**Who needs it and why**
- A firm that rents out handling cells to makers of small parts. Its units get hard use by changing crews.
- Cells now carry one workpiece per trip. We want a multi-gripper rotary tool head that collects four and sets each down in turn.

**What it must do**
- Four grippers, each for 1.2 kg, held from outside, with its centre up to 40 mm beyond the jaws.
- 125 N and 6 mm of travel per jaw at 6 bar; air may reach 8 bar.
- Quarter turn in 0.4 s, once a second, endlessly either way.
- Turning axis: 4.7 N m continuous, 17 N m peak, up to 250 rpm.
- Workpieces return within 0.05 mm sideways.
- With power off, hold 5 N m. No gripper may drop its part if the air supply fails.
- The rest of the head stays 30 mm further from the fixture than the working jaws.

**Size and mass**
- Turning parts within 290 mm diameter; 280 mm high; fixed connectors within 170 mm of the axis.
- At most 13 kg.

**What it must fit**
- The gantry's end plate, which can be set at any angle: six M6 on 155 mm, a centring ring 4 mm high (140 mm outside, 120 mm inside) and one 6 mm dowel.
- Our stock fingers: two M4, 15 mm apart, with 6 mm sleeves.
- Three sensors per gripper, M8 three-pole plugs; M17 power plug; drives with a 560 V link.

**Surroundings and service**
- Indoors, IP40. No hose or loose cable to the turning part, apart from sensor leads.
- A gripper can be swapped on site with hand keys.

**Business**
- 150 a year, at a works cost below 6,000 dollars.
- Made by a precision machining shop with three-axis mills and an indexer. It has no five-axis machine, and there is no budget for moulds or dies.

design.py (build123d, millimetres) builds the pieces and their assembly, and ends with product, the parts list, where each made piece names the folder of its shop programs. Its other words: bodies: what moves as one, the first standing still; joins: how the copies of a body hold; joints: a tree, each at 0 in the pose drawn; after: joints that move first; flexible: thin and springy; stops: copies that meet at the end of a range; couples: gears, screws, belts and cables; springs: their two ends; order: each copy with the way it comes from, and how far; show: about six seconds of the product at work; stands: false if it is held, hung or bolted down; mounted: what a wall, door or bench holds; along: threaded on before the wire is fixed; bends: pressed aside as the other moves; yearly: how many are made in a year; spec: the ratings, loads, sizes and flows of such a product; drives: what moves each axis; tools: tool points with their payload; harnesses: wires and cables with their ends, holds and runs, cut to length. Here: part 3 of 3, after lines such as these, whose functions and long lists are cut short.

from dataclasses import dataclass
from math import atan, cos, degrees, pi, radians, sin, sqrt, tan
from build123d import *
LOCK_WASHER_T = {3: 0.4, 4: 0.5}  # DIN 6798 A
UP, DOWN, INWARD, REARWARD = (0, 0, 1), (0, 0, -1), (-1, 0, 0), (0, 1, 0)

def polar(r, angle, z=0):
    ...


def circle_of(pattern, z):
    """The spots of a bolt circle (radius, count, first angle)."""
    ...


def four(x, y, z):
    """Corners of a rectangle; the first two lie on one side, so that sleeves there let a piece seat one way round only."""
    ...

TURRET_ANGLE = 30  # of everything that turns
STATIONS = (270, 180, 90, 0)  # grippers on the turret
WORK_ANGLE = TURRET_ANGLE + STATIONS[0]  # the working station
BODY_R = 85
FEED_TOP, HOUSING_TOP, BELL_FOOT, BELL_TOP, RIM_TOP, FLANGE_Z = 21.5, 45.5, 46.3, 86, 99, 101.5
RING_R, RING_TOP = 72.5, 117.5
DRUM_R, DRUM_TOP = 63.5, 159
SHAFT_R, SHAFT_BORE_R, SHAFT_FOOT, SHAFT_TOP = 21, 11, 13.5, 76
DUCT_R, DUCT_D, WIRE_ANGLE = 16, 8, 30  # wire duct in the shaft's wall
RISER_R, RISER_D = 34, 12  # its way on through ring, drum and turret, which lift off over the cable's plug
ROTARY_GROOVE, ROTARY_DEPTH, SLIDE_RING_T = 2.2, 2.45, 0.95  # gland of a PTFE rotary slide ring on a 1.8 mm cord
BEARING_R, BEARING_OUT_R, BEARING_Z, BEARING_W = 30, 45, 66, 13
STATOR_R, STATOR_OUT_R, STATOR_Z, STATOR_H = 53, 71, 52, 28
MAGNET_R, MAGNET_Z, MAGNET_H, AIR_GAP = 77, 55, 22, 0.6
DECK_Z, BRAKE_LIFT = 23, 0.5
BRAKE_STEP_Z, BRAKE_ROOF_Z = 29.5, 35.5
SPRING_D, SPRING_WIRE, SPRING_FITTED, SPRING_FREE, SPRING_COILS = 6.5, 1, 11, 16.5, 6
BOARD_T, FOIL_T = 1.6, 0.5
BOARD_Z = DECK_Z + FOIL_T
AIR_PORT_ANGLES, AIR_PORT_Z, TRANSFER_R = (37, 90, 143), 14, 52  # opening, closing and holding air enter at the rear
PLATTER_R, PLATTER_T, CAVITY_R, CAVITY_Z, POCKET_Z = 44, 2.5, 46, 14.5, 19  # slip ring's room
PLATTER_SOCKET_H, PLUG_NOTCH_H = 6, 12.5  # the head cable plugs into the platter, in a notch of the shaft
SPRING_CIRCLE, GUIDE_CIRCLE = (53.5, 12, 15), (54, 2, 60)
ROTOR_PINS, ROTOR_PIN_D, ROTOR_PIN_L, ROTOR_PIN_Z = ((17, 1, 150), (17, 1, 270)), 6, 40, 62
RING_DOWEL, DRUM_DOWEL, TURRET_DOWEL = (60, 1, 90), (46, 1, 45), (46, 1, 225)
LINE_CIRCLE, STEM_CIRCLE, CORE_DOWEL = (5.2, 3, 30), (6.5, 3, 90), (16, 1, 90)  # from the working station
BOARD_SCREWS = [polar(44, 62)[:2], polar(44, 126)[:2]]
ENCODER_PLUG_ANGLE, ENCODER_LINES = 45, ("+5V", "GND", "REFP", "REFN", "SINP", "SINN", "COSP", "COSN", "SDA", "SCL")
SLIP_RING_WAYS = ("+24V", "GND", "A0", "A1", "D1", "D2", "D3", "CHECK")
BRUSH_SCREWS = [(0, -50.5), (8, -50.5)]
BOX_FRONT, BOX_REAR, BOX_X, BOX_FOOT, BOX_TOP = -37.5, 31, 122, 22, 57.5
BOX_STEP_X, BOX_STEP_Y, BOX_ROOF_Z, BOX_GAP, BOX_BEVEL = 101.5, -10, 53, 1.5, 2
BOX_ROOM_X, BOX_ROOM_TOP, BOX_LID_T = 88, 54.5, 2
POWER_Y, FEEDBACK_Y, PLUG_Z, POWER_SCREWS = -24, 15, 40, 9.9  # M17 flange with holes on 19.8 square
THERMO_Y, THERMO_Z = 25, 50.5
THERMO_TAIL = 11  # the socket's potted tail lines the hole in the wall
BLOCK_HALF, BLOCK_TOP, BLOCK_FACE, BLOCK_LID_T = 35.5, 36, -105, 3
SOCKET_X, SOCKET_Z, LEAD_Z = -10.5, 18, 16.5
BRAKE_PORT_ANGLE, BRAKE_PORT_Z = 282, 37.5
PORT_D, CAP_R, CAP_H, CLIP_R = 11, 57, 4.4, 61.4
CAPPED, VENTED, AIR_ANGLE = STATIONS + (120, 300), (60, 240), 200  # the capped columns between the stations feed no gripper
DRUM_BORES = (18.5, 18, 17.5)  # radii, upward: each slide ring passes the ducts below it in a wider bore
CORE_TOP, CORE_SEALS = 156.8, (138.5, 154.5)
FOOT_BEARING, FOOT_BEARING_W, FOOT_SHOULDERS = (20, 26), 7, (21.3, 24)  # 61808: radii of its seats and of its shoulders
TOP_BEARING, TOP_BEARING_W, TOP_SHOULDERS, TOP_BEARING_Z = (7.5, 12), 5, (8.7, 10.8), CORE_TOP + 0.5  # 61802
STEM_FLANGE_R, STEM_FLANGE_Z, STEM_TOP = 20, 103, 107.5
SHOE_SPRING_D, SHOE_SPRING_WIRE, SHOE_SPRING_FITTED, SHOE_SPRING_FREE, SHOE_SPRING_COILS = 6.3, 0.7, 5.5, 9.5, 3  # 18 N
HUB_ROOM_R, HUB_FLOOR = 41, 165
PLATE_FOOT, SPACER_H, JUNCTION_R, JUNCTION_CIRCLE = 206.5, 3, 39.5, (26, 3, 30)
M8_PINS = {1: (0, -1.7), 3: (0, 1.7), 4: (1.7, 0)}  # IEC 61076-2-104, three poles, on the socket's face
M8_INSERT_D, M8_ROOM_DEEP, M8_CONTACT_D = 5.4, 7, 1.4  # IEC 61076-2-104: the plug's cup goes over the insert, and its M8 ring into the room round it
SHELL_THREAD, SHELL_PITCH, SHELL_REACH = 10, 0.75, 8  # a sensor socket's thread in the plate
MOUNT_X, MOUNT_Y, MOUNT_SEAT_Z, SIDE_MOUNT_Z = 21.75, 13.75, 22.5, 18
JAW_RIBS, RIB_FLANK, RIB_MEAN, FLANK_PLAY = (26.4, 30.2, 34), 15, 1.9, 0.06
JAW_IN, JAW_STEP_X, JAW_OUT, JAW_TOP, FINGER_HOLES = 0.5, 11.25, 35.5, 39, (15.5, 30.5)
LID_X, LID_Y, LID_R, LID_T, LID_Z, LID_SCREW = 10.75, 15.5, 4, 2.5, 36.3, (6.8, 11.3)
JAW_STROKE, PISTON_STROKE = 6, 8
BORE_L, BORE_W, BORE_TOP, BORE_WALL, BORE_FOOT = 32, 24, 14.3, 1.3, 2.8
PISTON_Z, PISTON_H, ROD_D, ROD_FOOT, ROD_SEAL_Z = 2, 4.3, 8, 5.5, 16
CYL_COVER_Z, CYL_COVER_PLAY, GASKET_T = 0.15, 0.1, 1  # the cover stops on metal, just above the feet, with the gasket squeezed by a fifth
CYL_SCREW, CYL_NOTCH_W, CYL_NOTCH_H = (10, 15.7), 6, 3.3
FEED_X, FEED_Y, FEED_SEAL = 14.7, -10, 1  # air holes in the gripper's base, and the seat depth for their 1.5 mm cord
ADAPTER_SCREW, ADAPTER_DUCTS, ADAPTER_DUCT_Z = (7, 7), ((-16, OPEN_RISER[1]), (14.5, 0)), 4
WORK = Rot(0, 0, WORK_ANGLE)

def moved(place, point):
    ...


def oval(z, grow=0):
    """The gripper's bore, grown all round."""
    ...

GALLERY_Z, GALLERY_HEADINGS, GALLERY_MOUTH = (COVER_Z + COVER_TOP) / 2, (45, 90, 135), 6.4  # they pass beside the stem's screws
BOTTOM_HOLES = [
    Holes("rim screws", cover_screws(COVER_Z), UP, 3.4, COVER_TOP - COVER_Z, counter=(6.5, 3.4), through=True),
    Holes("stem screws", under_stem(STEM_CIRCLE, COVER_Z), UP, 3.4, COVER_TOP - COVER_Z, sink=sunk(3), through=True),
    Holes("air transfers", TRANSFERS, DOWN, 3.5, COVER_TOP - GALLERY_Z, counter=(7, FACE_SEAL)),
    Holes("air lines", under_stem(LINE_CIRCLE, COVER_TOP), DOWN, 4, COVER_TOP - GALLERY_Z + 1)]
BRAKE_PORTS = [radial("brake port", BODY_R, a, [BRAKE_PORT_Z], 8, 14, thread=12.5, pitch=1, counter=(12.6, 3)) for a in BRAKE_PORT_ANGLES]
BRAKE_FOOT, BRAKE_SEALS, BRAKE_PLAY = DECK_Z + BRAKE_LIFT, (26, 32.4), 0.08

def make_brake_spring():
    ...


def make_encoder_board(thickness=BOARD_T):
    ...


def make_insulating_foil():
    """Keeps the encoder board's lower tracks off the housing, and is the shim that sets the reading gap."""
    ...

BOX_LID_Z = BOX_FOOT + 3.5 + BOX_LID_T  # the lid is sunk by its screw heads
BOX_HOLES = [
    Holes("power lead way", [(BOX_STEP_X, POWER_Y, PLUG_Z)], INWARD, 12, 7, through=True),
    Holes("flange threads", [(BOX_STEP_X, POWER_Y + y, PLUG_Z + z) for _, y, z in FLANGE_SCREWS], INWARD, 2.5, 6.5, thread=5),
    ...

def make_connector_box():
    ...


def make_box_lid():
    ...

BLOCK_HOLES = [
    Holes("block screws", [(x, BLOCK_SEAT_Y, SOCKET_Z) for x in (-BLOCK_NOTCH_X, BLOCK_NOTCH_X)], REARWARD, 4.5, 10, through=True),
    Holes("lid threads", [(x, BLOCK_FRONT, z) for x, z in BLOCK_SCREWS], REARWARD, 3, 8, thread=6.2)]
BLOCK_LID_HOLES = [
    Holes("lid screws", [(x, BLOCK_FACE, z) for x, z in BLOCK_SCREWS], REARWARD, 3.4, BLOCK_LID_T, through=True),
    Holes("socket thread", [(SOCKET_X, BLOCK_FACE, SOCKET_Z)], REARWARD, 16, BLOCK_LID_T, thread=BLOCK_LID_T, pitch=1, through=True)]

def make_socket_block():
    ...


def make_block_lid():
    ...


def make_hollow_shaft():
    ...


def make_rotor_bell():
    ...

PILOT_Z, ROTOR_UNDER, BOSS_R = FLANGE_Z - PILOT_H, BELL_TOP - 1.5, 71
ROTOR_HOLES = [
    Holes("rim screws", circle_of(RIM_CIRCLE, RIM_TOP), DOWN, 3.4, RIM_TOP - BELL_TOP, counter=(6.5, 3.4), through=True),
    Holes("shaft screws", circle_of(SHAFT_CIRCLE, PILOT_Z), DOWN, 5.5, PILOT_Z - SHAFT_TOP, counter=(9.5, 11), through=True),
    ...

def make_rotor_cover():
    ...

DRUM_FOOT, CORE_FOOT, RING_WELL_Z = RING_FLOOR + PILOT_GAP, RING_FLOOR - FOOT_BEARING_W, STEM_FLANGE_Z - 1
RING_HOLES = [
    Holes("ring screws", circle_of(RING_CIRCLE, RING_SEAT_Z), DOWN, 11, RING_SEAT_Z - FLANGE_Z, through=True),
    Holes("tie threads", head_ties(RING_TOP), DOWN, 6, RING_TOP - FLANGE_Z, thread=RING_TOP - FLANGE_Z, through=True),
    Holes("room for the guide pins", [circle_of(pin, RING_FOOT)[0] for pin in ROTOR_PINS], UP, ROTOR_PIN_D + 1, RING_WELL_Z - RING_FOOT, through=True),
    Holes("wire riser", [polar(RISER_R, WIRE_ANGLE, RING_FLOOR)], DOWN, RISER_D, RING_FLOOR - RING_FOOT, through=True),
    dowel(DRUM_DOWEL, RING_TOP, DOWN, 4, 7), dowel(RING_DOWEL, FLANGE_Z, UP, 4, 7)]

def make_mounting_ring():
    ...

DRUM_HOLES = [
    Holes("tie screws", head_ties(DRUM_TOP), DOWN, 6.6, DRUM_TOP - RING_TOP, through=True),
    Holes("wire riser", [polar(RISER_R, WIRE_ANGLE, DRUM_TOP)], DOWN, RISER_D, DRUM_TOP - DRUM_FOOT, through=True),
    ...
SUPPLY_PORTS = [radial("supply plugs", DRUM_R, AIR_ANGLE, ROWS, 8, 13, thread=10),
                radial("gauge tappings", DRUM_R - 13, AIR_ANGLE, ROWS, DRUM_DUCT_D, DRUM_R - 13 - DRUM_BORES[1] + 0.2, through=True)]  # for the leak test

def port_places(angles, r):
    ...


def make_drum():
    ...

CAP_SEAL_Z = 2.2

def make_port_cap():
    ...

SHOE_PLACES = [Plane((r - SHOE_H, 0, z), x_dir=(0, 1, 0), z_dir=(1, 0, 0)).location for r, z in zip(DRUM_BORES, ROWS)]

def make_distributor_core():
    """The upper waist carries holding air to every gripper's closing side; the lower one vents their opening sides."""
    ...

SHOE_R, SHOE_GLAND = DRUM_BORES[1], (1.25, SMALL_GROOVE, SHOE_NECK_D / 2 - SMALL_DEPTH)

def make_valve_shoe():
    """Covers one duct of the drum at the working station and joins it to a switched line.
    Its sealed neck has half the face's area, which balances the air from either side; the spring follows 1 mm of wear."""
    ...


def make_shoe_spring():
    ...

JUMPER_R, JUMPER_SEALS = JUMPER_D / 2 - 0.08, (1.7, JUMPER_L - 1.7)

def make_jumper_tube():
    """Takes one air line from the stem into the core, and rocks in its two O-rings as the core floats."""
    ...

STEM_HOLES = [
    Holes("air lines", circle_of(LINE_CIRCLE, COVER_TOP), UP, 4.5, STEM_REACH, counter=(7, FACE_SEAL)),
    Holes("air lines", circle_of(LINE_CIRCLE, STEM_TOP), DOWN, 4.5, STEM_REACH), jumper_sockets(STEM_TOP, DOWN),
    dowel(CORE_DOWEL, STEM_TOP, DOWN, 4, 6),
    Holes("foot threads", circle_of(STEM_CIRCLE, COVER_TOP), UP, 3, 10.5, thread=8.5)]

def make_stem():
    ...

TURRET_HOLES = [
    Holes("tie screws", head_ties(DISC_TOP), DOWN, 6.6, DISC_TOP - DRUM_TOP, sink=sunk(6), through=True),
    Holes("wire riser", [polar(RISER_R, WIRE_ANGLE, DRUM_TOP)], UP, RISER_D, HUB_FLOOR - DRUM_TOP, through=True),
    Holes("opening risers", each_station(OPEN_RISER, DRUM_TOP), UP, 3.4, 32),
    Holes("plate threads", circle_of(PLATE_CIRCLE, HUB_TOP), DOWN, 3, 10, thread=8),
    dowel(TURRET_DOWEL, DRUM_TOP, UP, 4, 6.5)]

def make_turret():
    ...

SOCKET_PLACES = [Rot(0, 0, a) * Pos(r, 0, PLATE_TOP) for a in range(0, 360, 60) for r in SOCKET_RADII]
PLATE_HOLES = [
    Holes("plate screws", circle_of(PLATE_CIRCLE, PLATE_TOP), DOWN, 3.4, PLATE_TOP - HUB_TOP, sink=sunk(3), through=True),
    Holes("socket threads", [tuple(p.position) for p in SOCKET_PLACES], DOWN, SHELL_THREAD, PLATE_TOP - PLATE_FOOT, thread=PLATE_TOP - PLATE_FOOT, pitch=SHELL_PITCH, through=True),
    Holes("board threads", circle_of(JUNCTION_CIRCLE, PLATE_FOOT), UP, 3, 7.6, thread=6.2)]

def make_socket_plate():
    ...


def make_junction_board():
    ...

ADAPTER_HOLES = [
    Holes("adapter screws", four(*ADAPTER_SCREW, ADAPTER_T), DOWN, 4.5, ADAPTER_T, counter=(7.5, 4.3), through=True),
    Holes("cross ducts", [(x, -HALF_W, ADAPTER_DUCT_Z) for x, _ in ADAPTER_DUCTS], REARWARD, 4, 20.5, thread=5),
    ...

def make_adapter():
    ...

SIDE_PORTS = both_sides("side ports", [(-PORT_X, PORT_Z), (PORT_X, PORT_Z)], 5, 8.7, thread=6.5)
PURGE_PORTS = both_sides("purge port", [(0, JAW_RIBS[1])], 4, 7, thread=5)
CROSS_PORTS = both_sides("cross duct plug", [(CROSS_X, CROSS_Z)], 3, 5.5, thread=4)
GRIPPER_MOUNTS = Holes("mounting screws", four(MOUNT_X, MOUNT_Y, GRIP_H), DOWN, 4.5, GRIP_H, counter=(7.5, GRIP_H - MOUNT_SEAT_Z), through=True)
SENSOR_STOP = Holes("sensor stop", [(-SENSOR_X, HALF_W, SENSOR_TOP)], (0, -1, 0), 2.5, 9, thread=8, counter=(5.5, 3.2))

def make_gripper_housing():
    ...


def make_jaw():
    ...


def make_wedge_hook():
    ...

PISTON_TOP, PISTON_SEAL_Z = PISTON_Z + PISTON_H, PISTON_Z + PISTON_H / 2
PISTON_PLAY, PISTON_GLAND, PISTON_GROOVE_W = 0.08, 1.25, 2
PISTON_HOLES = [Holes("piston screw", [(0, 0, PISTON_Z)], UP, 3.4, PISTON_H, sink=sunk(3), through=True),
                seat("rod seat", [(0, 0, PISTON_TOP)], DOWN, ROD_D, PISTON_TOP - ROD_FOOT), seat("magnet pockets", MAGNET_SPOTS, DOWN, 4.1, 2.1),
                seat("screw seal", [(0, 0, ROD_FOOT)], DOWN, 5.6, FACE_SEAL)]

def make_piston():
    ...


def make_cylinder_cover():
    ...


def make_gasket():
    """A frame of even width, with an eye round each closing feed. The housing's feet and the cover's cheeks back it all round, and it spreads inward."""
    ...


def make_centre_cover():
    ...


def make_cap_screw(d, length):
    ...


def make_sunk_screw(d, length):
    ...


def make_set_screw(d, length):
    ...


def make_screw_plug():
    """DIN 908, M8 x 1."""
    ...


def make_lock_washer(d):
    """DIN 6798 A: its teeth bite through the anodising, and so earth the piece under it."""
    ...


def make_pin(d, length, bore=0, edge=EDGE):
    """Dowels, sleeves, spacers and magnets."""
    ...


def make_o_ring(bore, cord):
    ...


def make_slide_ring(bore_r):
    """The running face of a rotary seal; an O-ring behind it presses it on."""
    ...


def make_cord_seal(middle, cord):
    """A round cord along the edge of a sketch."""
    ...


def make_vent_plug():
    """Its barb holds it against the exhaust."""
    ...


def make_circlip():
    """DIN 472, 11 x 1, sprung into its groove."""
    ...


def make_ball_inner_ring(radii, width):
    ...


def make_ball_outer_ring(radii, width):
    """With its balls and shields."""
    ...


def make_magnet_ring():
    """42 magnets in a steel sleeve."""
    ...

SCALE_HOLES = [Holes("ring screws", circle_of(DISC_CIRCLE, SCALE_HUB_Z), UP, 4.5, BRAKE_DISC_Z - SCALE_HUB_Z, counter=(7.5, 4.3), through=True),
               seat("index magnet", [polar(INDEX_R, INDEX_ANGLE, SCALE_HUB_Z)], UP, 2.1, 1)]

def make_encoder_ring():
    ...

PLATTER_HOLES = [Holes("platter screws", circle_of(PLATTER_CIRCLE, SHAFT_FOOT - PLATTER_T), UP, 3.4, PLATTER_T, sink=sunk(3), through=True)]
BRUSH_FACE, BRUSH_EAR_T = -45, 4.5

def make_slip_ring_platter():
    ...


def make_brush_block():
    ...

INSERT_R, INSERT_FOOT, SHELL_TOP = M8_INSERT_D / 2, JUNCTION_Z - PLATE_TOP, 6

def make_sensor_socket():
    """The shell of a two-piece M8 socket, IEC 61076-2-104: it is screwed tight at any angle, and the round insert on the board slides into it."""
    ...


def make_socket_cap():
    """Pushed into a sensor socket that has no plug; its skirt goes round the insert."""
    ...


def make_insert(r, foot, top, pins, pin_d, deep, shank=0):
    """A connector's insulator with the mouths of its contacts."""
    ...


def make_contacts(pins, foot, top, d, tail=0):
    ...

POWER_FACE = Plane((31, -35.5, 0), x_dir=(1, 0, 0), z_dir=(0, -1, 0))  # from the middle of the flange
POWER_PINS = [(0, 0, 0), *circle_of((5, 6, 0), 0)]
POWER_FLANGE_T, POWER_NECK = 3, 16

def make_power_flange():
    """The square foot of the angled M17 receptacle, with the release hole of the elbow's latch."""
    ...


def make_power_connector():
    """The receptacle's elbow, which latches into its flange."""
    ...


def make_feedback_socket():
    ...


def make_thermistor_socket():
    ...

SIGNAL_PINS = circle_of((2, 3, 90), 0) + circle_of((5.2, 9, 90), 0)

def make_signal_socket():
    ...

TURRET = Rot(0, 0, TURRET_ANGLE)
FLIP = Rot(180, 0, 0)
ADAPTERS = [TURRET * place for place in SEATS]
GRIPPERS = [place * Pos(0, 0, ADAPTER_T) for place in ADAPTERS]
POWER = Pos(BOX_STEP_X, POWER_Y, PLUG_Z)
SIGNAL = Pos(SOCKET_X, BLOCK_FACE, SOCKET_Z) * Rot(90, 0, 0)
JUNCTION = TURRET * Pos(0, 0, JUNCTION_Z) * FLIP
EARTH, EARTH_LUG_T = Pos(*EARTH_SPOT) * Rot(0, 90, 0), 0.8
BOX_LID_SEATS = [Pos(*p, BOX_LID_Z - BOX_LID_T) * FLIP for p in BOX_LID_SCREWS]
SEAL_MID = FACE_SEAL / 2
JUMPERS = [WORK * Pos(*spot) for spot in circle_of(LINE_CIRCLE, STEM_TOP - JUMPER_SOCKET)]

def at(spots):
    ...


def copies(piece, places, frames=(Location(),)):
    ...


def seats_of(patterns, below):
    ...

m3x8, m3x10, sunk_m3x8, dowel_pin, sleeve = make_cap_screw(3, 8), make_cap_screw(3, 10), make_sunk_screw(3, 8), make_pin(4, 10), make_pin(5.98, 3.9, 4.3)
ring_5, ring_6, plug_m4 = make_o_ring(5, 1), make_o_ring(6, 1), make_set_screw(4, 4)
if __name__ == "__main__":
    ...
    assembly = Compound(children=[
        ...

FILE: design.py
        Pos(0, 0, BRAKE_SEALS[0]) * make_o_ring(128, 2),  # Brake outer seal-1
        Pos(0, 0, BRAKE_SEALS[1]) * make_o_ring(116, 2),  # Brake inner seal-1
        *copies(make_brake_spring(), at(circle_of(SPRING_CIRCLE, DECK_Z))),  # Brake spring
        *copies(make_pin(5, 12), at(circle_of(GUIDE_CIRCLE, DECK_Z - 6.5))),  # Brake guide pin
        BRAKE_PORTS[0].seats()[0] * make_screw_plug(),  # Brake port plug-1
        TURRET * make_encoder_ring(),  # Encoder ring-1
        TURRET * SCALE_HOLES[1].seats()[0] * make_pin(2, 1, edge=0.15),  # Index magnet-1
        *copies(make_cap_screw(4, 12), SCALE_HOLES[0].seats(), [TURRET]),  # Encoder ring screw
        Pos(0, 0, DECK_Z) * make_insulating_foil(),  # Insulating foil-1
        Pos(0, 0, BOARD_Z) * make_encoder_board(),  # Encoder board-1
        *copies(make_cap_screw(2.5, 6), at((*p, BOARD_Z + BOARD_T) for p in BOARD_SCREWS)),  # Encoder board screw
        TURRET * make_slip_ring_platter(),  # Slip ring platter-1
        *copies(sunk_m3x8, PLATTER_HOLES[0].seats(), [TURRET]),  # Platter screw
        Location() * make_brush_block(),  # Slip ring brush block-1
        *copies(m3x8, [Pos(*p, POCKET_Z - BRUSH_EAR_T) * FLIP for p in BRUSH_SCREWS]),  # Brush block screw
        Location() * make_connector_box(),  # Connector box-1
        *copies(make_lock_washer(4), BOX_HOLES[4].seats()),  # Box lock washer
        *copies(make_cap_screw(4, 12), [Pos(0, 0, LOCK_WASHER_T[4])], BOX_HOLES[4].seats()),  # Box screw
        Pos(0, 0, BOX_LID_Z - BOX_LID_T) * make_box_lid(),  # Box lid-1
        *copies(make_lock_washer(3), BOX_LID_SEATS),  # Lid lock washer
        *copies(make_cap_screw(3, 6), [Pos(0, 0, LOCK_WASHER_T[3])], BOX_LID_SEATS),  # Box lid screw
        EARTH * make_lock_washer(3),  # Earth lock washer-1
        EARTH * Pos(0, 0, LOCK_WASHER_T[3] + EARTH_LUG_T) * make_cap_screw(3, 8),  # Earth screw-1
        POWER * make_power_flange(),  # Power flange-1
        POWER * make_power_connector(),  # Power connector-1
        POWER * POWER_FACE.location * make_insert(8.3, -9, -0.5, POWER_PINS, 3, 5, shank=1),  # Power insert-1
        POWER * POWER_FACE.location * make_contacts(POWER_PINS, -8.5, -1, 1),  # Power contacts-1
        *copies(make_cap_screw(2.5, 6), BOX_HOLES[1].seats(-POWER_FLANGE_T)),  # Flange screw
        BOX_HOLES[2].seats()[0] * make_feedback_socket(),  # Feedback socket-1
        BOX_HOLES[3].seats()[0] * make_thermistor_socket(),  # Thermistor socket-1
        Location() * make_socket_block(),  # Socket block-1
        *copies(make_cap_screw(4, 16), BLOCK_HOLES[0].seats()),  # Block screw
        Location() * make_block_lid(),  # Block lid-1
        *copies(m3x8, BLOCK_LID_HOLES[0].seats()),  # Block lid screw
        SIGNAL * make_signal_socket(),  # Signal socket-1
        SIGNAL * make_insert(8.2, 0.5, 3, SIGNAL_PINS, 1.2, 2),  # Signal insert-1
        TURRET * make_hollow_shaft(),  # Hollow shaft-1
        TURRET * make_rotor_bell(),  # Rotor bell-1
        TURRET * Pos(0, 0, MAGNET_Z) * make_magnet_ring(),  # Motor rotor-1
        TURRET * make_rotor_cover(),  # Rotor cover-1
        *copies(make_cap_screw(3, 16), ROTOR_HOLES[0].seats(), [TURRET]),  # Rim screw
        *copies(make_cap_screw(5, 20), ROTOR_HOLES[1].seats(), [TURRET]),  # Shaft screw
        *copies(make_pin(ROTOR_PIN_D, ROTOR_PIN_L, edge=0.6), at(circle_of(pin, ROTOR_PIN_Z)[0] for pin in ROTOR_PINS), [TURRET]),  # Rotor guide pin
        *copies(dowel_pin, at(circle_of(c, z - 5)[0] for c, z in ((RING_DOWEL, FLANGE_Z), (DRUM_DOWEL, RING_TOP), (TURRET_DOWEL, DRUM_TOP))), [TURRET]),  # Dowel
        TURRET * make_mounting_ring(),  # Mounting ring-1
        *copies(make_cap_screw(10, 20), RING_HOLES[0].seats(), [TURRET]),  # Ring screw
        WORK * make_stem(),  # Stem-1
        *copies(make_sunk_screw(3, 16), BOTTOM_HOLES[1].seats()),  # Stem screw
        *copies(ring_5, STEM_HOLES[0].seats(SEAL_MID), [WORK]),  # Stem seal
        WORK * Pos(*circle_of(CORE_DOWEL, STEM_FLANGE_Z)[0]) * dowel_pin,  # Core dowel-1
        *copies(make_jumper_tube(), JUMPERS),  # Jumper tube
        *copies(make_o_ring(4.2, 1), at((0, 0, z) for z in JUMPER_SEALS), JUMPERS),  # Jumper seal
        WORK * make_distributor_core(),  # Distributor core-1
        Pos(0, 0, CORE_FOOT) * make_ball_inner_ring(FOOT_BEARING, FOOT_BEARING_W),  # Foot bearing inner ring-1
        Pos(0, 0, CORE_FOOT) * make_ball_outer_ring(FOOT_BEARING, FOOT_BEARING_W),  # Foot bearing outer ring-1
        Pos(0, 0, TOP_BEARING_Z) * make_ball_inner_ring(TOP_BEARING, TOP_BEARING_W),  # Top bearing inner ring-1
        Pos(0, 0, TOP_BEARING_Z) * make_ball_outer_ring(TOP_BEARING, TOP_BEARING_W),  # Top bearing outer ring-1
        Pos(0, 0, CORE_SEALS[0]) * make_o_ring(31, 1.8),  # Core seal-1
        Pos(0, 0, CORE_SEALS[0]) * make_slide_ring(DRUM_BORES[1] - SLIDE_RING_T),  # Core slide ring-1
        Pos(0, 0, CORE_SEALS[1]) * make_o_ring(30, 1.8),  # Top core seal-1
        Pos(0, 0, CORE_SEALS[1]) * make_slide_ring(DRUM_BORES[2] - SLIDE_RING_T),  # Top core slide ring-1
        *copies(make_valve_shoe(), SHOE_PLACES, [WORK]),  # Valve shoe
        *copies(make_o_ring(5.2, 1), [place * Pos(0, 0, SHOE_GLAND[0]) for place in SHOE_PLACES], [WORK]),  # Shoe seal
        *copies(make_shoe_spring(), [place * Pos(0, 0, -SHOE_SPRING_FITTED) for place in SHOE_PLACES], [WORK]),  # Shoe spring
        TURRET * make_drum(),  # Drum-1
        *copies(make_port_cap(), port_places(CAPPED, CAP_R), [TURRET]),  # Port cap
        *copies(make_o_ring(9.2, 1), port_places(CAPPED, CAP_R + CAP_SEAL_Z), [TURRET]),  # Port cap seal
        *copies(make_circlip(), port_places(CAPPED, CLIP_R + 0.05), [TURRET]),  # Circlip
        *copies(make_vent_plug(), port_places(VENTED, CAP_R), [TURRET]),  # Vent plug
        *copies(make_set_screw(8, 8), SUPPLY_PORTS[0].seats(0.3), [TURRET]),  # Supply plug
        TURRET * make_turret(),  # Turret-1

        *copies(make_sunk_screw(6, 60), TURRET_HOLES[0].seats(), [TURRET]),  # Tie screw
        TURRET * make_socket_plate(),  # Socket plate-1
        *copies(make_sunk_screw(3, 12), PLATE_HOLES[0].seats(), [TURRET]),  # Plate screw
        *copies(make_sensor_socket(), SOCKET_PLACES, [TURRET]),  # Sensor socket
        *copies(make_insert(INSERT_R, INSERT_FOOT, 5.4, M8_PINS.values(), M8_CONTACT_D, 5.4 - INSERT_FOOT), SOCKET_PLACES, [TURRET]),  # Socket insert
        *copies(make_contacts(M8_PINS.values(), INSERT_FOOT, 5.3, M8_CONTACT_D, tail=3), SOCKET_PLACES, [TURRET]),  # Socket contacts
        *copies(make_socket_cap(), SOCKET_PLACES, [TURRET]),  # Socket cap
        JUNCTION * make_junction_board(),  # Junction board-1
        *copies(make_pin(6, SPACER_H, 3.2, 0.2), PLATE_HOLES[2].seats(), [TURRET]),  # Board spacer
        *copies(m3x10, PLATE_HOLES[2].seats(-SPACER_H - BOARD_T), [TURRET]),  # Junction board screw
        *copies(make_adapter(), ADAPTERS),  # Adapter
        *copies(make_cap_screw(4, 16), ADAPTER_HOLES[0].seats(), ADAPTERS),  # Adapter screw
        *copies(plug_m4, ADAPTER_HOLES[1].seats(0.1), ADAPTERS),  # Adapter plug
        *copies(sleeve, at(four(*ADAPTER_SCREW, -2)[:2]), ADAPTERS),  # Adapter sleeve
        *copies(ring_5, ADAPTER_HOLES[5].seats(SEAL_MID), ADAPTERS),  # Adapter seal
        *copies(ring_5, DRUM_HOLES[2].seats(SEAL_MID), [TURRET]),  # Opening seal
        *copies(ring_6, DRUM_HOLES[4].seats(SEAL_MID), [TURRET]),  # Closing seal
        *copies(make_o_ring(2, 1.5), ADAPTER_HOLES[4].seats((FEED_SEAL - CYL_COVER_Z) / 2), ADAPTERS),  # Feed seal
        *copies(sleeve, at(four(MOUNT_X, MOUNT_Y, -2)[:2]), GRIPPERS),  # Gripper sleeve
        *copies(make_gripper_housing(), GRIPPERS),  # Gripper housing
        *copies(make_cap_screw(4, 30), GRIPPER_MOUNTS.seats(), GRIPPERS),  # Gripper screw
        *copies(make_jaw(), [Location(), Rot(0, 0, 180)], GRIPPERS),  # Jaw
        *copies(make_wedge_hook(), GRIPPERS),  # Wedge hook
        *copies(make_piston(), GRIPPERS),  # Piston
        *copies(make_sunk_screw(3, 10), PISTON_HOLES[0].seats(), GRIPPERS),  # Piston screw
        *copies(make_o_ring(3.5, 1), PISTON_HOLES[3].seats(SEAL_MID), GRIPPERS),  # Piston screw seal
        *copies(make_pin(4, 2, edge=0.15), PISTON_HOLES[2].seats(), GRIPPERS),  # Piston magnet
        *copies(make_cord_seal(oval(PISTON_SEAL_Z, -PISTON_GLAND / 2), 1.5), GRIPPERS),  # Piston seal
        *copies(make_o_ring(8, 1), [Pos(0, 0, ROD_SEAL_Z)], GRIPPERS),  # Rod seal
        *copies(make_gasket(), [Pos(0, 0, (PISTON_Z + BORE_FOOT - GASKET_T) / 2)], GRIPPERS),  # Gasket
        *copies(make_cylinder_cover(), GRIPPERS),  # Cylinder cover
        *copies(m3x8, [p * FLIP for p in at(four(*CYL_SCREW, CYL_NOTCH_H))], GRIPPERS),  # Cylinder cover screw
        *copies(make_centre_cover(), [Pos(0, 0, LID_Z)], GRIPPERS),  # Centre cover
        *copies(sunk_m3x8, at(four(*LID_SCREW, LID_Z + LID_T)), GRIPPERS),  # Centre cover screw
        *copies(make_set_screw(5, 4), seats_of(SIDE_PORTS, 1.5), GRIPPERS),  # Side port plug
        *copies(plug_m4, seats_of(PURGE_PORTS, 0.1), GRIPPERS),  # Purge plug
        *copies(make_set_screw(3, 3), seats_of(CROSS_PORTS, 0.1), GRIPPERS),  # Cross duct plug
        *copies(make_cap_screw(2.5, 4), SENSOR_STOP.seats(), GRIPPERS),  # Sensor stop screw
    ])


# ================================================================ product
SILVER, GOLD, BLACK = "#c3cbcc anodised aluminium", "#c2b96e anodised aluminium", "#1d2224 anodised aluminium"
AL, AL_HARD, CASE_STEEL = "aluminium 6061-T6", "aluminium 7075-T6", "case-hardening steel 16MnCr5"
MADE = {
    "Stator housing": (AL, SILVER), "Feed-through housing": (AL, SILVER), "Bottom cover": (AL, SILVER), "Rotor bell": (AL, SILVER), "Rotor cover": (AL, SILVER),
    "Connector box": (AL, SILVER), "Box lid": ("aluminium 5052-H32", SILVER), "Socket block": (AL, SILVER), "Block lid": (AL, SILVER),
    "Hollow shaft": ("alloy steel 42CrMo4", "ground steel"), "Bearing clamp": ("steel C45", "blackened steel"),
    "Brake seat": ("mild steel S235", "blackened steel"), "Brake disc": ("spring steel", "spring steel"), "Brake piston": (AL, "#6f7370 anodised aluminium"),
    "Brake spring": ("spring steel", "spring steel"), "Encoder board": ("FR4", "green"), "Junction board": ("FR4", "green"),
    "Mounting ring": (AL, BLACK), "Drum": (AL, GOLD), "Port cap": ("acetal (POM)", "black plastic"), "Distributor core": (AL, "#6f7370 anodised aluminium"),
    "Valve shoe": ("PTFE", "dark grey plastic"),
    "Stem": (AL, SILVER), "Turret": (AL, GOLD), "Socket plate": (AL, BLACK), "Adapter": (AL, BLACK),
    "Gripper housing": (AL_HARD, GOLD), "Jaw": (CASE_STEEL, "blackened steel"), "Wedge hook": (CASE_STEEL, "blackened steel"), "Piston": (AL, "aluminium"),
    "Cylinder cover": (AL_HARD, GOLD), "Gasket": ("rubber NBR", "black rubber"), "Centre cover": ("stainless steel 304", "stainless steel"),
    "Insulating foil": ("PET", "white plastic"), "Shoe spring": ("spring steel", "spring steel"), "Jumper tube": ("acetal (POM)", "black plastic"),
    "Brake lining": ("phenolic laminate", "#4a3b2e plastic")}
STANDARD = {
    "ISO4762 M2.5x4": ["Sensor stop screw"], "ISO4762 M2.5x6": ["Encoder board screw", "Flange screw"], "ISO4762 M3x6": ["Box lid screw"],
    "ISO4762 M3x8": ["Brush block screw", "Block lid screw", "Cylinder cover screw", "Earth screw"],
    "ISO4762 M3x10": ["Bearing clamp screw", "Bottom cover screw", "Junction board screw"],
    "ISO4762 M3x16": ["Rim screw"], "ISO4762 M4x12": ["Box screw", "Encoder ring screw"],
    "ISO4762 M4x16": ["Block screw", "Adapter screw"], "ISO4762 M4x30": ["Gripper screw"], "ISO4762 M5x20": ["Housing screw", "Shaft screw"],
    "ISO4762 M10x20": ["Ring screw"], "ISO10642 M3x8": ["Brake seat screw", "Platter screw", "Centre cover screw"],
    "ISO10642 M3x10": ["Piston screw"], "ISO10642 M3x12": ["Plate screw"], "ISO10642 M3x16": ["Stem screw"], "ISO10642 M6x60": ["Tie screw"],
    "ISO4026 M3x3": ["Cross duct plug"], "ISO4026 M4x4": ["Adapter plug", "Purge plug"], "ISO4026 M6x4": ["Gallery plug"], "ISO4026 M8x8": ["Supply plug"],
    "ISO2338 4x10": ["Dowel", "Core dowel"], "ISO2338 5x12": ["Brake guide pin"], "ISO2338 6x40": ["Rotor guide pin"],
    "MAGNET 2x1": ["Index magnet"], "MAGNET 4x2": ["Piston magnet"]}
O_RINGS = {
    "2x1.5": ["Feed seal"], "3.5x1": ["Piston screw seal"], "4.2x1": ["Jumper seal"], "5x1": ["Gallery seal", "Stem seal", "Adapter seal", "Opening seal"],
    "5.2x1": ["Shoe seal"], "6x1": ["Closing seal"], "8x1": ["Rod seal"], "9.2x1": ["Port cap seal"], "30x1.8": ["Top core seal"], "31x1.8": ["Core seal"],
    "116x2": ["Brake inner seal"], "128x2": ["Brake outer seal"]}
MOTOR = "frameless outer-rotor torque motor 154 x 20, bore 106, 560 V, 1.6 A, 4.7 N m rated, 17 N m peak, with thermistor and an earth lead on its iron"
BEARING = "crossed roller bearing 60 x 90 x 13, split outer ring, 24.3 kN"
FOOT_BALLS, TOP_BALLS = "shielded ball bearing 61808-2Z/C4, 40 x 52 x 7", "shielded ball bearing 61802-2Z/C3, 15 x 24 x 5"  # the warm aluminium core takes up their play
SLIP_RING = "pancake slip ring with brush block, 8 ways and an earth ring, 24 V, 2 A, bore 24"
POWER_PLUG = "angled receptacle M17 on a separate flange, 7 pins, earth pin bonded to the shell, 630 V, 14 A"
SIGNAL_PLUG = "circular panel socket M16, 12 pins, 60 V, 3 A"
SENSOR_PLUG = "two-piece circular board socket M8 A, 3 pins, hexagon shell, 60 V, 3 A"
SLEEVE = "centring sleeve 6 x 4 for M4"


def bought(name, material, finish, grams, thread=None):
    """thread: diameter, pitch and length of a male thread below the piece's seat."""
    threads = {"threads": [{"male": True, "d": thread[0], "pitch": thread[1], "from": [0, 0, 0], "to": [0, 0, -thread[2]]}]} if thread else {}
    return {"bought": name, "material": material, "finish": finish, "grams": grams, **threads}


def named(piece, count, group=0):
    """The names of count copies; group picks the next so many."""
    return [f"{piece}-{group * count + k + 1}" for k in range(count)]


def way_of(place, way):
    return tuple(Vector(moved(place, way)) - place.position)


def put(names, way=None, travel=30, **more):
    step = {"put": [names] if isinstance(names, str) else names, **more}
    return {**step, "from": way, "travel": travel} if way else step


def piston_parts(k):
    return [f"{piece}-{k + 1}" for piece in ("Piston", "Wedge hook", "Piston screw", "Piston screw seal", "Piston seal")] + named("Piston magnet", 2, k)


def gripper_steps(k):
    n, place = k + 1, GRIPPERS[k]
    up, down, along, back, left, right = (way_of(place, w) for w in (UP, DOWN, (1, 0, 0), INWARD, REARWARD, (0, -1, 0)))
    lifted = {f"Wedge hook-{n}": way_of(place, (0, 0, 22))}
    plugs = [named("Side port plug", 2, 2 * k + s) + [f"Purge plug-{2 * k + s + 1}", f"Cross duct plug-{2 * k + s + 1}"] for s in (0, 1)]
    return [
        {"group": f"piston {n}", "steps": [put(f"Piston-{n}"), put([*named("Piston magnet", 2, k), f"Piston screw seal-{n}"], up, 10), put(f"Piston seal-{n}", up, 10)]},
        {"group": f"gripper {n}", "steps": [
            put(f"Gripper housing-{n}"), put(f"Rod seal-{n}", down), put(f"Wedge hook-{n}", up, 40),
            put(f"Jaw-{2 * n - 1}", along, 45, aside=lifted), put(f"Jaw-{2 * n}", back, 45, aside=lifted),
            put(f"@piston {n}", down, 20), put(f"Piston screw-{n}", down, 20), put(f"Gasket-{n}", down, 15), put(f"Cylinder cover-{n}", down, 15),
            put(named("Cylinder cover screw", 4, k), down, 20), put(f"Centre cover-{n}", up, 10), put(named("Centre cover screw", 4, k), up, 15),
            put(plugs[0] + [f"Sensor stop screw-{n}"], left, 12), put(plugs[1], right, 12)]},
        {"group": f"adapter {n}", "steps": [put(f"Adapter-{n}"), put(named("Adapter plug", 2, k), right, 10), put(named("Adapter seal", 2, k), down, 5)]},
        put(named("Adapter sleeve", 2, k), up, 10), put(f"@adapter {n}", up), put(named("Adapter screw", 4, k), up),
        put(named("Gripper sleeve", 2, k) + named("Feed seal", 2, k), up, 10), put(f"@gripper {n}", up), put(named("Gripper screw", 4, k), up, 50)]


def port_steps(k):
    out = polar(1, TURRET_ANGLE + CAPPED[k // 2])
    return [{"group": f"cap {k + 1}", "steps": [put(f"Port cap-{k + 1}"), put(f"Port cap seal-{k + 1}", out, 8)]},
            put(f"@cap {k + 1}", out, 12), put(f"Circlip-{k + 1}", out, 8)]


OUTWARD, FORWARD = (1, 0, 0), (0, -1, 0)
NUMBERS, SOCKETS = range(1, len(STATIONS) + 1), range(1, len(SOCKET_PLACES) + 1)
TURNING = {
    "Hollow shaft": 1, "Bearing inner ring": 1, "Brake disc": 1, "Encoder ring": 1, "Encoder ring screw": 6, "Slip ring platter": 1, "Platter screw": 3, "Rotor bell": 1,
    "Motor rotor": 1, "Rotor cover": 1, "Rim screw": 8, "Shaft screw": 6, "Dowel": 3, "Rotor guide pin": 2, "Index magnet": 1, "Mounting ring": 1, "Ring screw": 6,
    "Foot bearing outer ring": 1, "Top bearing outer ring": 1, "Board spacer": 3, "Junction board screw": 3,
    "Drum": 1, "Port cap": 12, "Port cap seal": 12, "Circlip": 12, "Vent plug": 4, "Supply plug": 2, "Turret": 1, "Tie screw": 4, "Socket plate": 1,
    "Plate screw": 2, "Sensor socket": 12, "Socket insert": 12, "Socket contacts": 12, "Socket cap": 12, "Junction board": 1, "Adapter": 4, "Adapter screw": 16, "Adapter plug": 8,
    "Adapter sleeve": 8, "Adapter seal": 8, "Opening seal": 4, "Closing seal": 4, "Feed seal": 8, "Gripper sleeve": 8, "Gripper housing": 4, "Gripper screw": 16,
    "Rod seal": 4, "Gasket": 4, "Cylinder cover": 4, "Cylinder cover screw": 16, "Centre cover": 4, "Centre cover screw": 16, "Side port plug": 16, "Purge plug": 8,
    "Cross duct plug": 8, "Sensor stop screw": 4}
PISTON_FORCE = round(0.6 * (BORE_W * (BORE_L - BORE_W) + pi / 4 * (BORE_W ** 2 - ROD_D ** 2)))  # N at 6 bar on the rod side
COLOURS = ("red", "blue", "white", "brown", "green", "yellow", "grey", "pink", "violet", "black")
MOTOR_LEAD_X, MOTOR_LEAD_Z, BOX_MID_X, CHANNEL_Z = 65, PLUG_Z + 0.5, 93.5, 18.5
ENCODER_PAIR, THERMO_PAIR = (97, 14, 30.5), (96, 14, 47)  # the signals' plugs lie in the rear of the box, the sleeved phases in its front


def straight_wires(nets, start, end, size, amps, grade="PTFE"):
    """The first two carry the supply."""
    return [[net, f"{start}.{k + 1}", f"{end}.{k + 1}", f"{size} {colour} {grade}", amps if k < 2 else 0.02] for k, (net, colour) in enumerate(zip(nets, COLOURS))]


def in_duct(r, z):
    return polar(r, TURRET_ANGLE + WIRE_ANGLE, z)


def pins_round(place, r, count):
    return {str(k + 1): moved(place, spot) for k, spot in enumerate(circle_of((r, count, 0), 0))}


def wire_end(copy, by, spot, out, r, count):
    """Leads or solder cups on a circle."""
    return {"on": copy, "by": by, "at": spot, "out": out, "pins": pins_round(Plane(spot, z_dir=out).location, r, count)}


product = {
    "name": "Revolving four-gripper head on a torque-motor rotary unit",
    "yearly": 150,
    "pieces": {
        **{name: {"folder": name.lower().replace(" ", "_").replace("-", "_"), "material": material, "finish": finish,
                  **({"flexible": True} if name == "Brake disc" else {})} for name, (material, finish) in MADE.items()},
        **{name: {"bought": size, "finish": "zinc steel"} for size, names in STANDARD.items() for name in names},
        **{name: {"bought": f"ORING {size}", "material": "rubber NBR"} for size, names in O_RINGS.items() for name in names},
        "Side port plug": {"bought": "ISO4026 M5x4", "finish": "brass"},
        "Piston seal": bought("oval piston seal 32 x 24 x 1.5, NBR", "rubber NBR", "black rubber", 0.2),
        "Core slide ring": {**bought("rotary seal slide ring for a 36 bore, carbon-filled PTFE", "PTFE", "dark grey plastic", 0.5), "flexible": True},
        "Top core slide ring": {**bought("rotary seal slide ring for a 35 bore, carbon-filled PTFE", "PTFE", "dark grey plastic", 0.5), "flexible": True},
        "Check valve": bought("screw-in check valve M8x1, soft seat, 10 bar", "brass", "brass", 2.4, (8, 1, 7)),
        "Board spacer": bought("aluminium round spacer M3 x 3, plain, outside 6", "aluminium", "plain aluminium", 0.16),
        "Foot bearing outer ring": bought(FOOT_BALLS, "bearing steel", "ground steel", 21),
        "Foot bearing inner ring": bought(FOOT_BALLS, "bearing steel", "ground steel", 13),
        "Top bearing outer ring": bought(TOP_BALLS, "bearing steel", "ground steel", 4.6),
        "Top bearing inner ring": bought(TOP_BALLS, "bearing steel", "ground steel", 2.8),
        "Circlip": {**bought("bore circlip DIN 472 11 x 1, groove 11.4 x 1.1", "spring steel", "zinc steel", 0.3), "flexible": True},
        "Vent plug": bought("sintered polyethylene silencer plug 11 x 6.2, barbed", "HDPE", "black plastic", 0.4),
        "Brake port plug": bought("screw plug DIN908 M8x1 with captive seal, hexagon socket 4", "mild steel S235", "zinc steel", 5.1, (8, 1, 8)),
        **{name: bought("serrated lock washer DIN 6798 A 3.2", "spring steel", "zinc steel", 0.06) for name in ("Earth lock washer", "Lid lock washer")},
        "Box lock washer": bought("serrated lock washer DIN 6798 A 4.3", "spring steel", "zinc steel", 0.13),
        "Adapter sleeve": bought(SLEEVE, "steel C45", "ground steel", 0.4),
        "Gripper sleeve": bought(SLEEVE, "steel C45", "ground steel", 0.4),
        "Motor stator": bought(MOTOR, "electrical steel M270-35A", "dark grey plastic", 950),
        "Motor rotor": bought(MOTOR, "mild steel S235", "nickel", 400),
        "Bearing outer ring": bought(BEARING, "bearing steel", "ground steel", 173),
        "Bearing inner ring": bought(BEARING, "bearing steel", "ground steel", 127),
        "Encoder ring": bought("axial magnetic encoder ring 67 on an aluminium hub, bore 42, 100 poles, with a seat for an index magnet", AL, "aluminium", 42),
        "Slip ring platter": bought(SLIP_RING, "FR4", "gold", 36),
        "Slip ring brush block": bought(SLIP_RING, "PBT-GF30", "black plastic", 4),
        "Power flange": bought(POWER_PLUG, "zinc", "nickel", 22),
        "Power connector": bought(POWER_PLUG, "zinc", "nickel", 63),
        "Power insert": bought(POWER_PLUG, "PBT-GF30 V0", "black plastic", 3),
        "Power contacts": bought(POWER_PLUG, "brass, gold plated", "nickel", 0.3),
        "Feedback socket": bought("screened circular panel connector, 10 pins, 30 V, 1.5 A, potted with 600 V leads", "brass, nickel plated", "nickel", 22, (12, 1, 8)),
        "Thermistor socket": bought("circular panel connector M5, 2 pins, 60 V, 1 A, potted with 600 V leads", "brass, nickel plated", "nickel", 1.5, (5, 0.5, 5)),
        "Signal socket": bought(SIGNAL_PLUG, "brass, nickel plated", "nickel", 9, (16, 1, 4)),
        "Signal insert": bought(SIGNAL_PLUG, "PBT-GF30", "black plastic", 2),
        "Sensor socket": bought(SENSOR_PLUG, "brass, nickel plated", "nickel", 5, (SHELL_THREAD, SHELL_PITCH, SHELL_REACH)),
        "Socket insert": bought(SENSOR_PLUG, "PA6-GF30", "black plastic", 0.5),
        "Socket cap": bought("push-in cap for an M8 circular socket, polyethylene", "HDPE", "black plastic", 0.24),
        "Socket contacts": bought(SENSOR_PLUG, "brass, gold plated", "gold", 0.5)},
    "bodies": {
        "base": ["Stator housing-1"],
        "turret": [copy for piece, count in TURNING.items() for copy in named(piece, count)],
        "brake piston": ["Brake piston-1", "Brake lining-1", "Brake outer seal-1", "Brake inner seal-1"],
        **{f"piston {n}": piston_parts(n - 1) for n in NUMBERS},
        **{f"{which} jaw {n}": [f"Jaw-{2 * n - 1 + k}"] for n in NUMBERS for k, which in enumerate(("lower", "upper"))}},
    # Every screw but the earthing ones gets medium threadlocker, and the check valve and every set screw that plugs a duct thread sealant; neither is listed
    "joins": [
        ["Motor stator-1", "Stator housing-1", "glue"], ["Motor rotor-1", "Rotor bell-1", "glue"], ["Core dowel-1", "Stem-1", "press"],
        *[[pin, "Feed-through housing-1", "press"] for pin in named("Brake guide pin", 2)],
        *[[pin, "Hollow shaft-1", "press"] for pin in named("Rotor guide pin", 2)],
        *[[pin, host, "press"] for pin, host in zip(named("Dowel", 3), ("Rotor cover-1", "Mounting ring-1", "Drum-1"))],
        *[[f"{end} bearing inner ring-1", "Distributor core-1", "press"] for end in ("Foot", "Top")],
        ["Brake lining-1", "Brake piston-1", "glue"], ["Brake lining-2", "Brake seat-1", "glue"], ["Index magnet-1", "Encoder ring-1", "glue"],
        *[[plug, "Drum-1", "snap"] for plug in named("Vent plug", 4)],
        ["Signal insert-1", "Signal socket-1", "press"], ["Power insert-1", "Power connector-1", "press"], ["Power contacts-1", "Power insert-1", "press"],
        *[[f"Socket insert-{n}", f"Socket contacts-{n}", "press"] for n in SOCKETS],
        *[[f"Socket cap-{n}", f"Sensor socket-{n}", "press"] for n in SOCKETS],
        *[[pins, "Junction board-1", "solder"] for pins in named("Socket contacts", 12)],
        *[[magnet, f"Piston-{n}", "glue"] for n in NUMBERS for magnet in named("Piston magnet", 2, n - 1)]],
    "joints": [
        {"name": "turret", "type": "hinge", "on": "base", "moves": "turret", "at": [0, 0, BEARING_Z + BEARING_W / 2], "axis": UP, "after": {"brake": BRAKE_LIFT}},
        {"name": "brake", "type": "slide", "on": "base", "moves": "brake piston", "at": [0, 0, BRAKE_STEP_Z], "axis": DOWN, "range": [0, BRAKE_LIFT]},
        *[{"name": f"grip {n}", "type": "slide", "on": "turret", "moves": f"piston {n}", "at": moved(g, (0, 0, PISTON_SEAL_Z)), "axis": way_of(g, UP), "range": [0, PISTON_STROKE],
           **({"after": {"brake": BRAKE_LIFT, "turret": STATIONS[0] - STATIONS[n - 1]}} if n > 1 else {})}  # each opens only at the working station
          for n, g in zip(NUMBERS, GRIPPERS)],
        *[{"name": f"{which} jaw {n}", "type": "slide", "on": "turret", "moves": f"{which} jaw {n}", "at": moved(g, (s * JAW_OUT / 2, 0, JAW_RIBS[1])),
           "axis": way_of(g, (s, 0, 0)), "range": [0, JAW_STROKE]} for n, g in zip(NUMBERS, GRIPPERS) for s, which in ((1, "lower"), (-1, "upper"))]],
    "couples": [{"follows": f"{which} jaw {n}", "drive": f"grip {n}", "ratio": JAW_STROKE / PISTON_STROKE, "between": [f"Jaw-{2 * n - 1 + k}", f"Wedge hook-{n}"]}
                for n in NUMBERS for k, which in enumerate(("lower", "upper"))],
    "stops": [
        {"joint": "brake", "at": 0, "between": ["Brake lining-1", "Brake disc-1"]},
        {"joint": "brake", "at": BRAKE_LIFT, "between": ["Brake piston-1", "Feed-through housing-1"]},
        *[{"joint": f"grip {n}", "at": 0, "between": [f"Piston-{n}", f"Cylinder cover-{n}"]} for n in NUMBERS],
        *[{"joint": f"grip {n}", "at": PISTON_STROKE, "between": [f"Piston-{n}", f"Gripper housing-{n}"]} for n in NUMBERS]],
    "bends": [["Brake disc-1", "Brake lining-1"]],
    "springs": [{"copy": f"Brake spring-{k + 1}", "from": ["base", [x, y, z]], "to": ["brake piston", [x, y, z + SPRING_FITTED]]}
                for k, (x, y, z) in enumerate(circle_of(SPRING_CIRCLE, DECK_Z))],
    # Turret: at 6 bar and a friction of 0.1 the two slide rings (2.5 N a mm) drag 1.0 N m, the shoes 0.1 and the bearings 0.35; 3.2 of the rated 4.7 N m are left.
    # Brake: 673 N of springs, less 143 N of seal friction and 72 N to bend the disc, hold 14 N m on linings with a friction of 0.3; 4 bar releases it.
    # Grippers: 594 mm2 close them with 356 N, which leaves 130 N a jaw after wedge and guides; the peak is at 8 bar.
    "drives": [
        {"joint": "turret", "by": ["Motor stator-1", "Motor rotor-1"], "rated": 4.7, "peak": 17, "speed": 1500, "brake": True},
        *[{"joint": f"grip {n}", "by": [f"Gripper housing-{n}", f"Piston-{n}"], "rated": PISTON_FORCE, "peak": PISTON_FORCE * 8 // 6, "speed": 270} for n in NUMBERS]],
    "tools": [{"on": f"Gripper housing-{n}", "at": moved(g, (0, 0, JAW_TOP)), "payload_kg": 1.2} for n, g in zip(NUMBERS, GRIPPERS)],
    # Servo drive, valves and stop circuit stand in the machine's cabinet; the stop button has the drive brake the turret, then takes its torque away and vents the brake.
    # Motor: 560 V link, 1.6 A rated, 5.6 A peak, from the drive through the M17 connector and harness "Motor"; its thermistor goes on through harness "Thermistor".
    # Earth: to the connector's shell, the stator housing and the stator's iron. The slip ring's earth ring is bare on its screws, and joins the housings to the shaft;
    # the joint faces of housings, rotor and head are masked from anodising.
    # Encoder: 5 V, 20 mA from the drive, and sine, cosine and index back to it, through harnesses "Feedback" and "Encoder"; two more pins serve only to trim gain and offset.
    # Jaw sensors, not fitted: 24 V, fused at 2 A in the cabinet and at 0.5 A on the junction board. Two outputs of the controller pick three of the twelve sockets at a time,
    # and four inputs read these and a check line, through the signal socket, harness "Brushes", the slip ring and harness "Head".
    # Brake and grippers: air at 6 bar, with no wires.
    "harnesses": [
        {"name": "Motor", "after": "Box screw-1",
         "ends": {"winding": wire_end("Motor stator-1", "lead", (MOTOR_LEAD_X, 0, STATOR_Z), DOWN, 1.5, 6),
                  "power": wire_end("Power connector-1", "solder", (BOX_STEP_X + POWER_NECK + 8, POWER_Y, PLUG_Z), INWARD, 2.5, 4),
                  "thermistor": {"by": "PicoBlade 2", "at": THERMO_PAIR, "out": FORWARD, "row": OUTWARD, "mates": "Thermistor.plug"},
                  "earth": {"on": "Earth lock washer-1", "by": "ring M3", "at": moved(EARTH, (0, 0, LOCK_WASHER_T[3])),  # its 1.5 mm2 barrel takes both wires
                            "out": (0.8, 0, -0.6), "row": OUTWARD, "after": "Earth screw-1"}},
         "holds": {"fork": {"at": (BOX_ROOM_X - 1, 0, MOTOR_LEAD_Z), "along": OUTWARD}},
         "runs": [{"via": ["winding", 30, (75, 0, MOTOR_LEAD_Z), "fork"], "cover": "sleeve"},
                  {"via": ["fork", 65, (BOX_MID_X, -12, 48), "power"], "cover": "sleeve"},
                  {"via": ["fork", 28, (100, 2, 45), "thermistor"], "cover": "sleeve"},
                  ["earth", 28, (97, -3, 33), "fork"]],
         "wires": [*[[phase, f"winding.{k + 1}", f"power.{k + 1}", f"AWG20 {colour} PTFE 600 V", 1.6] for k, (phase, colour) in enumerate(zip("UVW", ("brown", "black", "grey")))],
                   *[["PE", "earth.1", f"{end}.4", "AWG20 green-yellow PTFE 600 V"] for end in ("power", "winding")],
                   *[[f"T{k}", f"winding.{k + 4}", f"thermistor.{k}", "AWG26 white PTFE 600 V", 0.01] for k in (1, 2)]]},
        {"name": "Thermistor", "after": "Thermistor socket-1",
         "ends": {"socket": wire_end("Thermistor socket-1", "lead", (BOX_X - THERMO_TAIL, THERMO_Y, THERMO_Z), INWARD, 0.9, 2),
                  "plug": {"by": "PicoBlade 2", "at": THERMO_PAIR, "out": REARWARD, "row": OUTWARD, "mates": "Motor.thermistor", "fitted_in_place": True}},
         "runs": [["socket", 27, "plug"]],
         "wires": [[f"T{k}", f"socket.{k}", f"plug.{k}", "AWG26 white PTFE 600 V", 0.01] for k in (1, 2)]},
        {"name": "Encoder", "after": "Encoder board screw-1",
         "ends": {"board": {"board": "Encoder board-1", "ref": "J1"},
                  "plug": {"by": "PicoBlade 10", "at": ENCODER_PAIR, "out": FORWARD, "row": OUTWARD, "mates": "Feedback.plug"}},
         "holds": {"channel": {"by": "glue", "on": "Feed-through housing-1", "at": (58, 0, CHANNEL_Z), "along": OUTWARD}},
         "runs": [{"via": ["board", 44, (40, 12, 26), (43, 2, 21), "channel"], "cover": "twisted"},
                  {"via": ["channel", 58, (76, 0, 24), (86, 0, 31.5), "plug"], "cover": "sleeve"}],
         "wires": straight_wires(ENCODER_LINES, "board", "plug", "AWG28", 0.05, "PTFE 600 V")},
        {"name": "Feedback", "after": "Feedback socket-1",
         "ends": {"socket": wire_end("Feedback socket-1", "lead", (BOX_X - 8, FEEDBACK_Y, PLUG_Z), INWARD, 2, 10),
                  "plug": {"by": "PicoBlade 10", "at": ENCODER_PAIR, "out": REARWARD, "row": OUTWARD, "mates": "Encoder.plug", "fitted_in_place": True}},
         "runs": [{"via": ["socket", 32, "plug"], "cover": "twisted"}],
         "wires": straight_wires(ENCODER_LINES, "socket", "plug", "AWG28", 0.05, "PTFE 600 V")},
        {"name": "Brushes", "after": "Block screw-1",
         "ends": {"brushes": wire_end("Slip ring brush block-1", "lead", (SOCKET_X, BRUSH_FACE, LEAD_Z), FORWARD, 1.5, 8),
                  "socket": wire_end("Signal insert-1", "solder", (SOCKET_X, BLOCK_FACE - 0.5, SOCKET_Z), REARWARD, 5.2, 8)},
         "runs": [{"via": ["brushes", 97, (SOCKET_X, -75, LEAD_Z), (0, -91, 10), (10, -93, 17), (0, -94, 23), "socket"], "cover": "braid"}],
         "wires": straight_wires(SLIP_RING_WAYS, "brushes", "socket", "AWG24", 2)},
        {"name": "Head", "after": "Housing screw-1",
         "ends": {"platter": {"on": "Slip ring platter-1", "by": "JST PHD 2x4", "at": in_duct(DUCT_R, SHAFT_FOOT + PLATTER_SOCKET_H), "out": UP,
                              "row": polar(1, TURRET_ANGLE + WIRE_ANGLE + 90), "fitted_in_place": True},
                  "board": {"board": "Junction board-1", "ref": "J13"}},
         "holds": {"floor": {"by": "tape", "on": "Turret-1", "at": (0, 0, HUB_FLOOR + 2.5), "along": in_duct(-1, 0), "after": "Tie screw-1"}},
         "runs": [{"via": ["platter", 200, in_duct(DUCT_R, 50), in_duct(DUCT_R, 80), in_duct(25, PILOT_Z - 5), in_duct(RISER_R, 108), in_duct(RISER_R, 160), in_duct(23, 176),
                           "floor", 115, polar(25, 260, 170), polar(28, 320, 174), polar(18, 10, 180), "board"], "cover": "braid"}],
         "wires": straight_wires(SLIP_RING_WAYS, "platter", "board", "AWG24", 2)}],
    "order": [
        put("Stator housing-1"), {"group": "brake seat", "steps": [put("Brake seat-1"), put("Brake lining-2", DOWN, 10)]},
        put("@brake seat", DOWN), put(named("Brake seat screw", 6), DOWN), put("Brake port plug-1", polar(1, BRAKE_PORT_ANGLE), 20),
        put(["Bearing outer ring-1", "Bearing inner ring-1"], UP), put("Bearing clamp-1", UP), put(named("Bearing clamp screw", 8), UP),
        {"group": "shaft", "steps": [put("Hollow shaft-1"), put(named("Rotor guide pin", 2), UP)]}, put("Motor stator-1", UP, 40), put("@shaft", DOWN, 95),
        {"group": "rotor", "steps": [put("Rotor bell-1"), put("Motor rotor-1", UP, 40), put("Rotor cover-1", UP), put(named("Rim screw", 8), UP)]},
        # The guide pins take the rotor 5 mm before its magnets reach the iron; three screws in the jacking threads let it down, and lift it off again.
        put("@rotor", UP, 60), put(named("Shaft screw", 6), UP, 40),
        {"group": "encoder ring", "steps": [put("Encoder ring-1"), put("Index magnet-1", DOWN, 5)]},
        put("Brake disc-1", DOWN, 40), put("@encoder ring", DOWN, 40), put(named("Encoder ring screw", 6), DOWN, 40),
        {"group": "brake piston", "steps": [put("Brake piston-1"), put("Brake lining-1", UP, 10), put("Brake outer seal-1", DOWN, 10), put("Brake inner seal-1", UP, 10)]},
        put("@brake piston", DOWN, 35), put(named("Brake spring", 12), DOWN),
        {"group": "feed-through", "steps": [put("Feed-through housing-1"), put("Check valve-1", polar(1, AIR_PORT_ANGLES[2])), put("Insulating foil-1", UP, 15),
                                            put(named("Brake guide pin", 2), UP, 15), put("Encoder board-1", UP, 15), put(named("Encoder board screw", 2), UP, 15)]},
        put("@feed-through", DOWN), put(named("Housing screw", 6), DOWN, 35),
        put(["Slip ring brush block-1", "Slip ring platter-1"], DOWN), put(named("Brush block screw", 2) + named("Platter screw", 3), DOWN),
        put("Earth lock washer-1", OUTWARD, 15), put("Earth screw-1", OUTWARD, 15), put("Connector box-1", OUTWARD),
        put(named("Box lock washer", 2), OUTWARD, 55), put(named("Box screw", 2), OUTWARD, 55),
        put("Power flange-1", OUTWARD), put(named("Flange screw", 4), OUTWARD), put(["Power connector-1", "Power insert-1", "Power contacts-1"], OUTWARD, 15),
        put(["Feedback socket-1", "Thermistor socket-1"], OUTWARD, 15),
        put("Box lid-1", DOWN, 10), put(named("Lid lock washer", 3), DOWN, 15), put(named("Box lid screw", 3), DOWN, 15),
        put("Socket block-1", FORWARD), put(named("Block screw", 2), FORWARD, 40),
        {"group": "block lid", "steps": [put("Block lid-1"), put(["Signal socket-1", "Signal insert-1"], FORWARD, 15)]},
        put("@block lid", FORWARD), put(named("Block lid screw", 4), FORWARD, 15),
        put("Dowel-1", UP, 15), put("Mounting ring-1", UP), put(named("Ring screw", 6), UP, 40), put("Dowel-2", UP, 15),
        {"group": "stem", "steps": [put("Stem-1"), put("Core dowel-1", UP, 15)]}, put("@stem", UP, 115), put(named("Stem seal", 3), DOWN, 15),
        {"group": "bottom cover", "steps": [put("Bottom cover-1"), *[put(f"Gallery plug-{k + 1}", polar(1, a), 10) for k, a in enumerate(GALLERY_HEADINGS)],
                                            put(named("Gallery seal", 3), UP, 5)]},
        put("@bottom cover", DOWN), put(named("Bottom cover screw", 6) + named("Stem screw", 3), DOWN),
        *[step for n in (1, 2, 3) for step in (
            {"group": f"jumper {n}", "steps": [put(f"Jumper tube-{n}"), put(f"Jumper seal-{2 * n - 1}", DOWN, 5), put(f"Jumper seal-{2 * n}", UP, 5)]},
            put(f"@jumper {n}", UP))],
        # The slide rings are stretched over a cone into their grooves; a sleeve then sizes them.
        {"group": "distributor", "steps": [
            put("Distributor core-1"), *[put(f"{ring}-1", UP) for ring in ("Core seal", "Core slide ring", "Top core seal", "Top core slide ring")],
            *[put([f"{end} bearing inner ring-1", f"{end} bearing outer ring-1"], way, 15) for end, way in (("Foot", DOWN), ("Top", UP))],
            put(named("Shoe spring", 2), polar(1, WORK_ANGLE), 20),
            *[step for n in (1, 2) for step in (
                {"group": f"shoe {n}", "steps": [put(f"Valve shoe-{n}"), put(f"Shoe seal-{n}", polar(-1, WORK_ANGLE), 5)]}, put(f"@shoe {n}", polar(1, WORK_ANGLE), 15))]]},
        put("@distributor", UP),
        {"group": "drum", "steps": [
            put("Drum-1"), *[step for k in range(2 * len(CAPPED)) for step in port_steps(k)],
            *[put(named("Vent plug", 2, k), polar(1, TURRET_ANGLE + a), 12) for k, a in enumerate(VENTED)],
            put(named("Supply plug", 2), polar(1, TURRET_ANGLE + AIR_ANGLE), 15)]},
        put("@drum", UP, 55), put(["Dowel-3", *named("Opening seal", 4), *named("Closing seal", 4)], UP, 15),
        put("Turret-1", UP), put(named("Tie screw", 4), UP, 110),
        *[step for k in range(len(STATIONS)) for step in gripper_steps(k)],
        {"group": "socket plate", "steps": [
            put("Socket plate-1"), *[put(f"Sensor socket-{n}", UP, 25) for n in SOCKETS], put(named("Board spacer", 3), DOWN, 10),
            {"group": "junction board", "steps": [put("Junction board-1"), *[put([f"Socket insert-{n}", f"Socket contacts-{n}"], UP, 25) for n in SOCKETS]]},
            put("@junction board", DOWN), put(named("Junction board screw", 3), DOWN, 20)]},
        put("@socket plate", UP, 50), put(named("Plate screw", 2), UP), put(named("Socket cap", 12), UP, 15)],
    "show": [
        {"move": {"brake": BRAKE_LIFT}, "seconds": 0.2},
        *[move for n in NUMBERS for move in ({"move": {f"grip {n}": PISTON_STROKE}, "seconds": 0.4}, {"move": {f"grip {n}": 0}, "seconds": 0.4},
                                             {"move": {"turret": 90 * n}, "seconds": 0.7})],
        {"move": {"brake": 0}, "seconds": 0.2}],
    "stands": False, "mounted": ["Feed-through housing-1"],
    "spec": {
        "grams": 10400,
        "volts": 560, "ip": 40,
        "work": [{"drive": "grip 1", "by": "fluid", "out": "lower jaw 1", "travel": JAW_STROKE, "newtons": 125, "rated": PISTON_FORCE}],
        "loads": [{"joint": "turret", "newton_metres": 17}, {"in": "Gripper housing-1", "bar": 8}],
        "flows": [{"of": "air", "bar": 6, "in": polar(BODY_R - 3, angle, AIR_PORT_Z), "out": moved(GRIPPERS[k], spot), "bore": 1.5} for angle, k, spot in
                  zip(AIR_PORT_ANGLES, (0, 0, 2), ((-FEED_X, FEED_Y, BORE_FOOT), (9, 0, BORE_TOP - 3), (9, 0, BORE_TOP - 3)))],
        "mates": [["Feed-through housing-1", "PCD 155"]]},
}
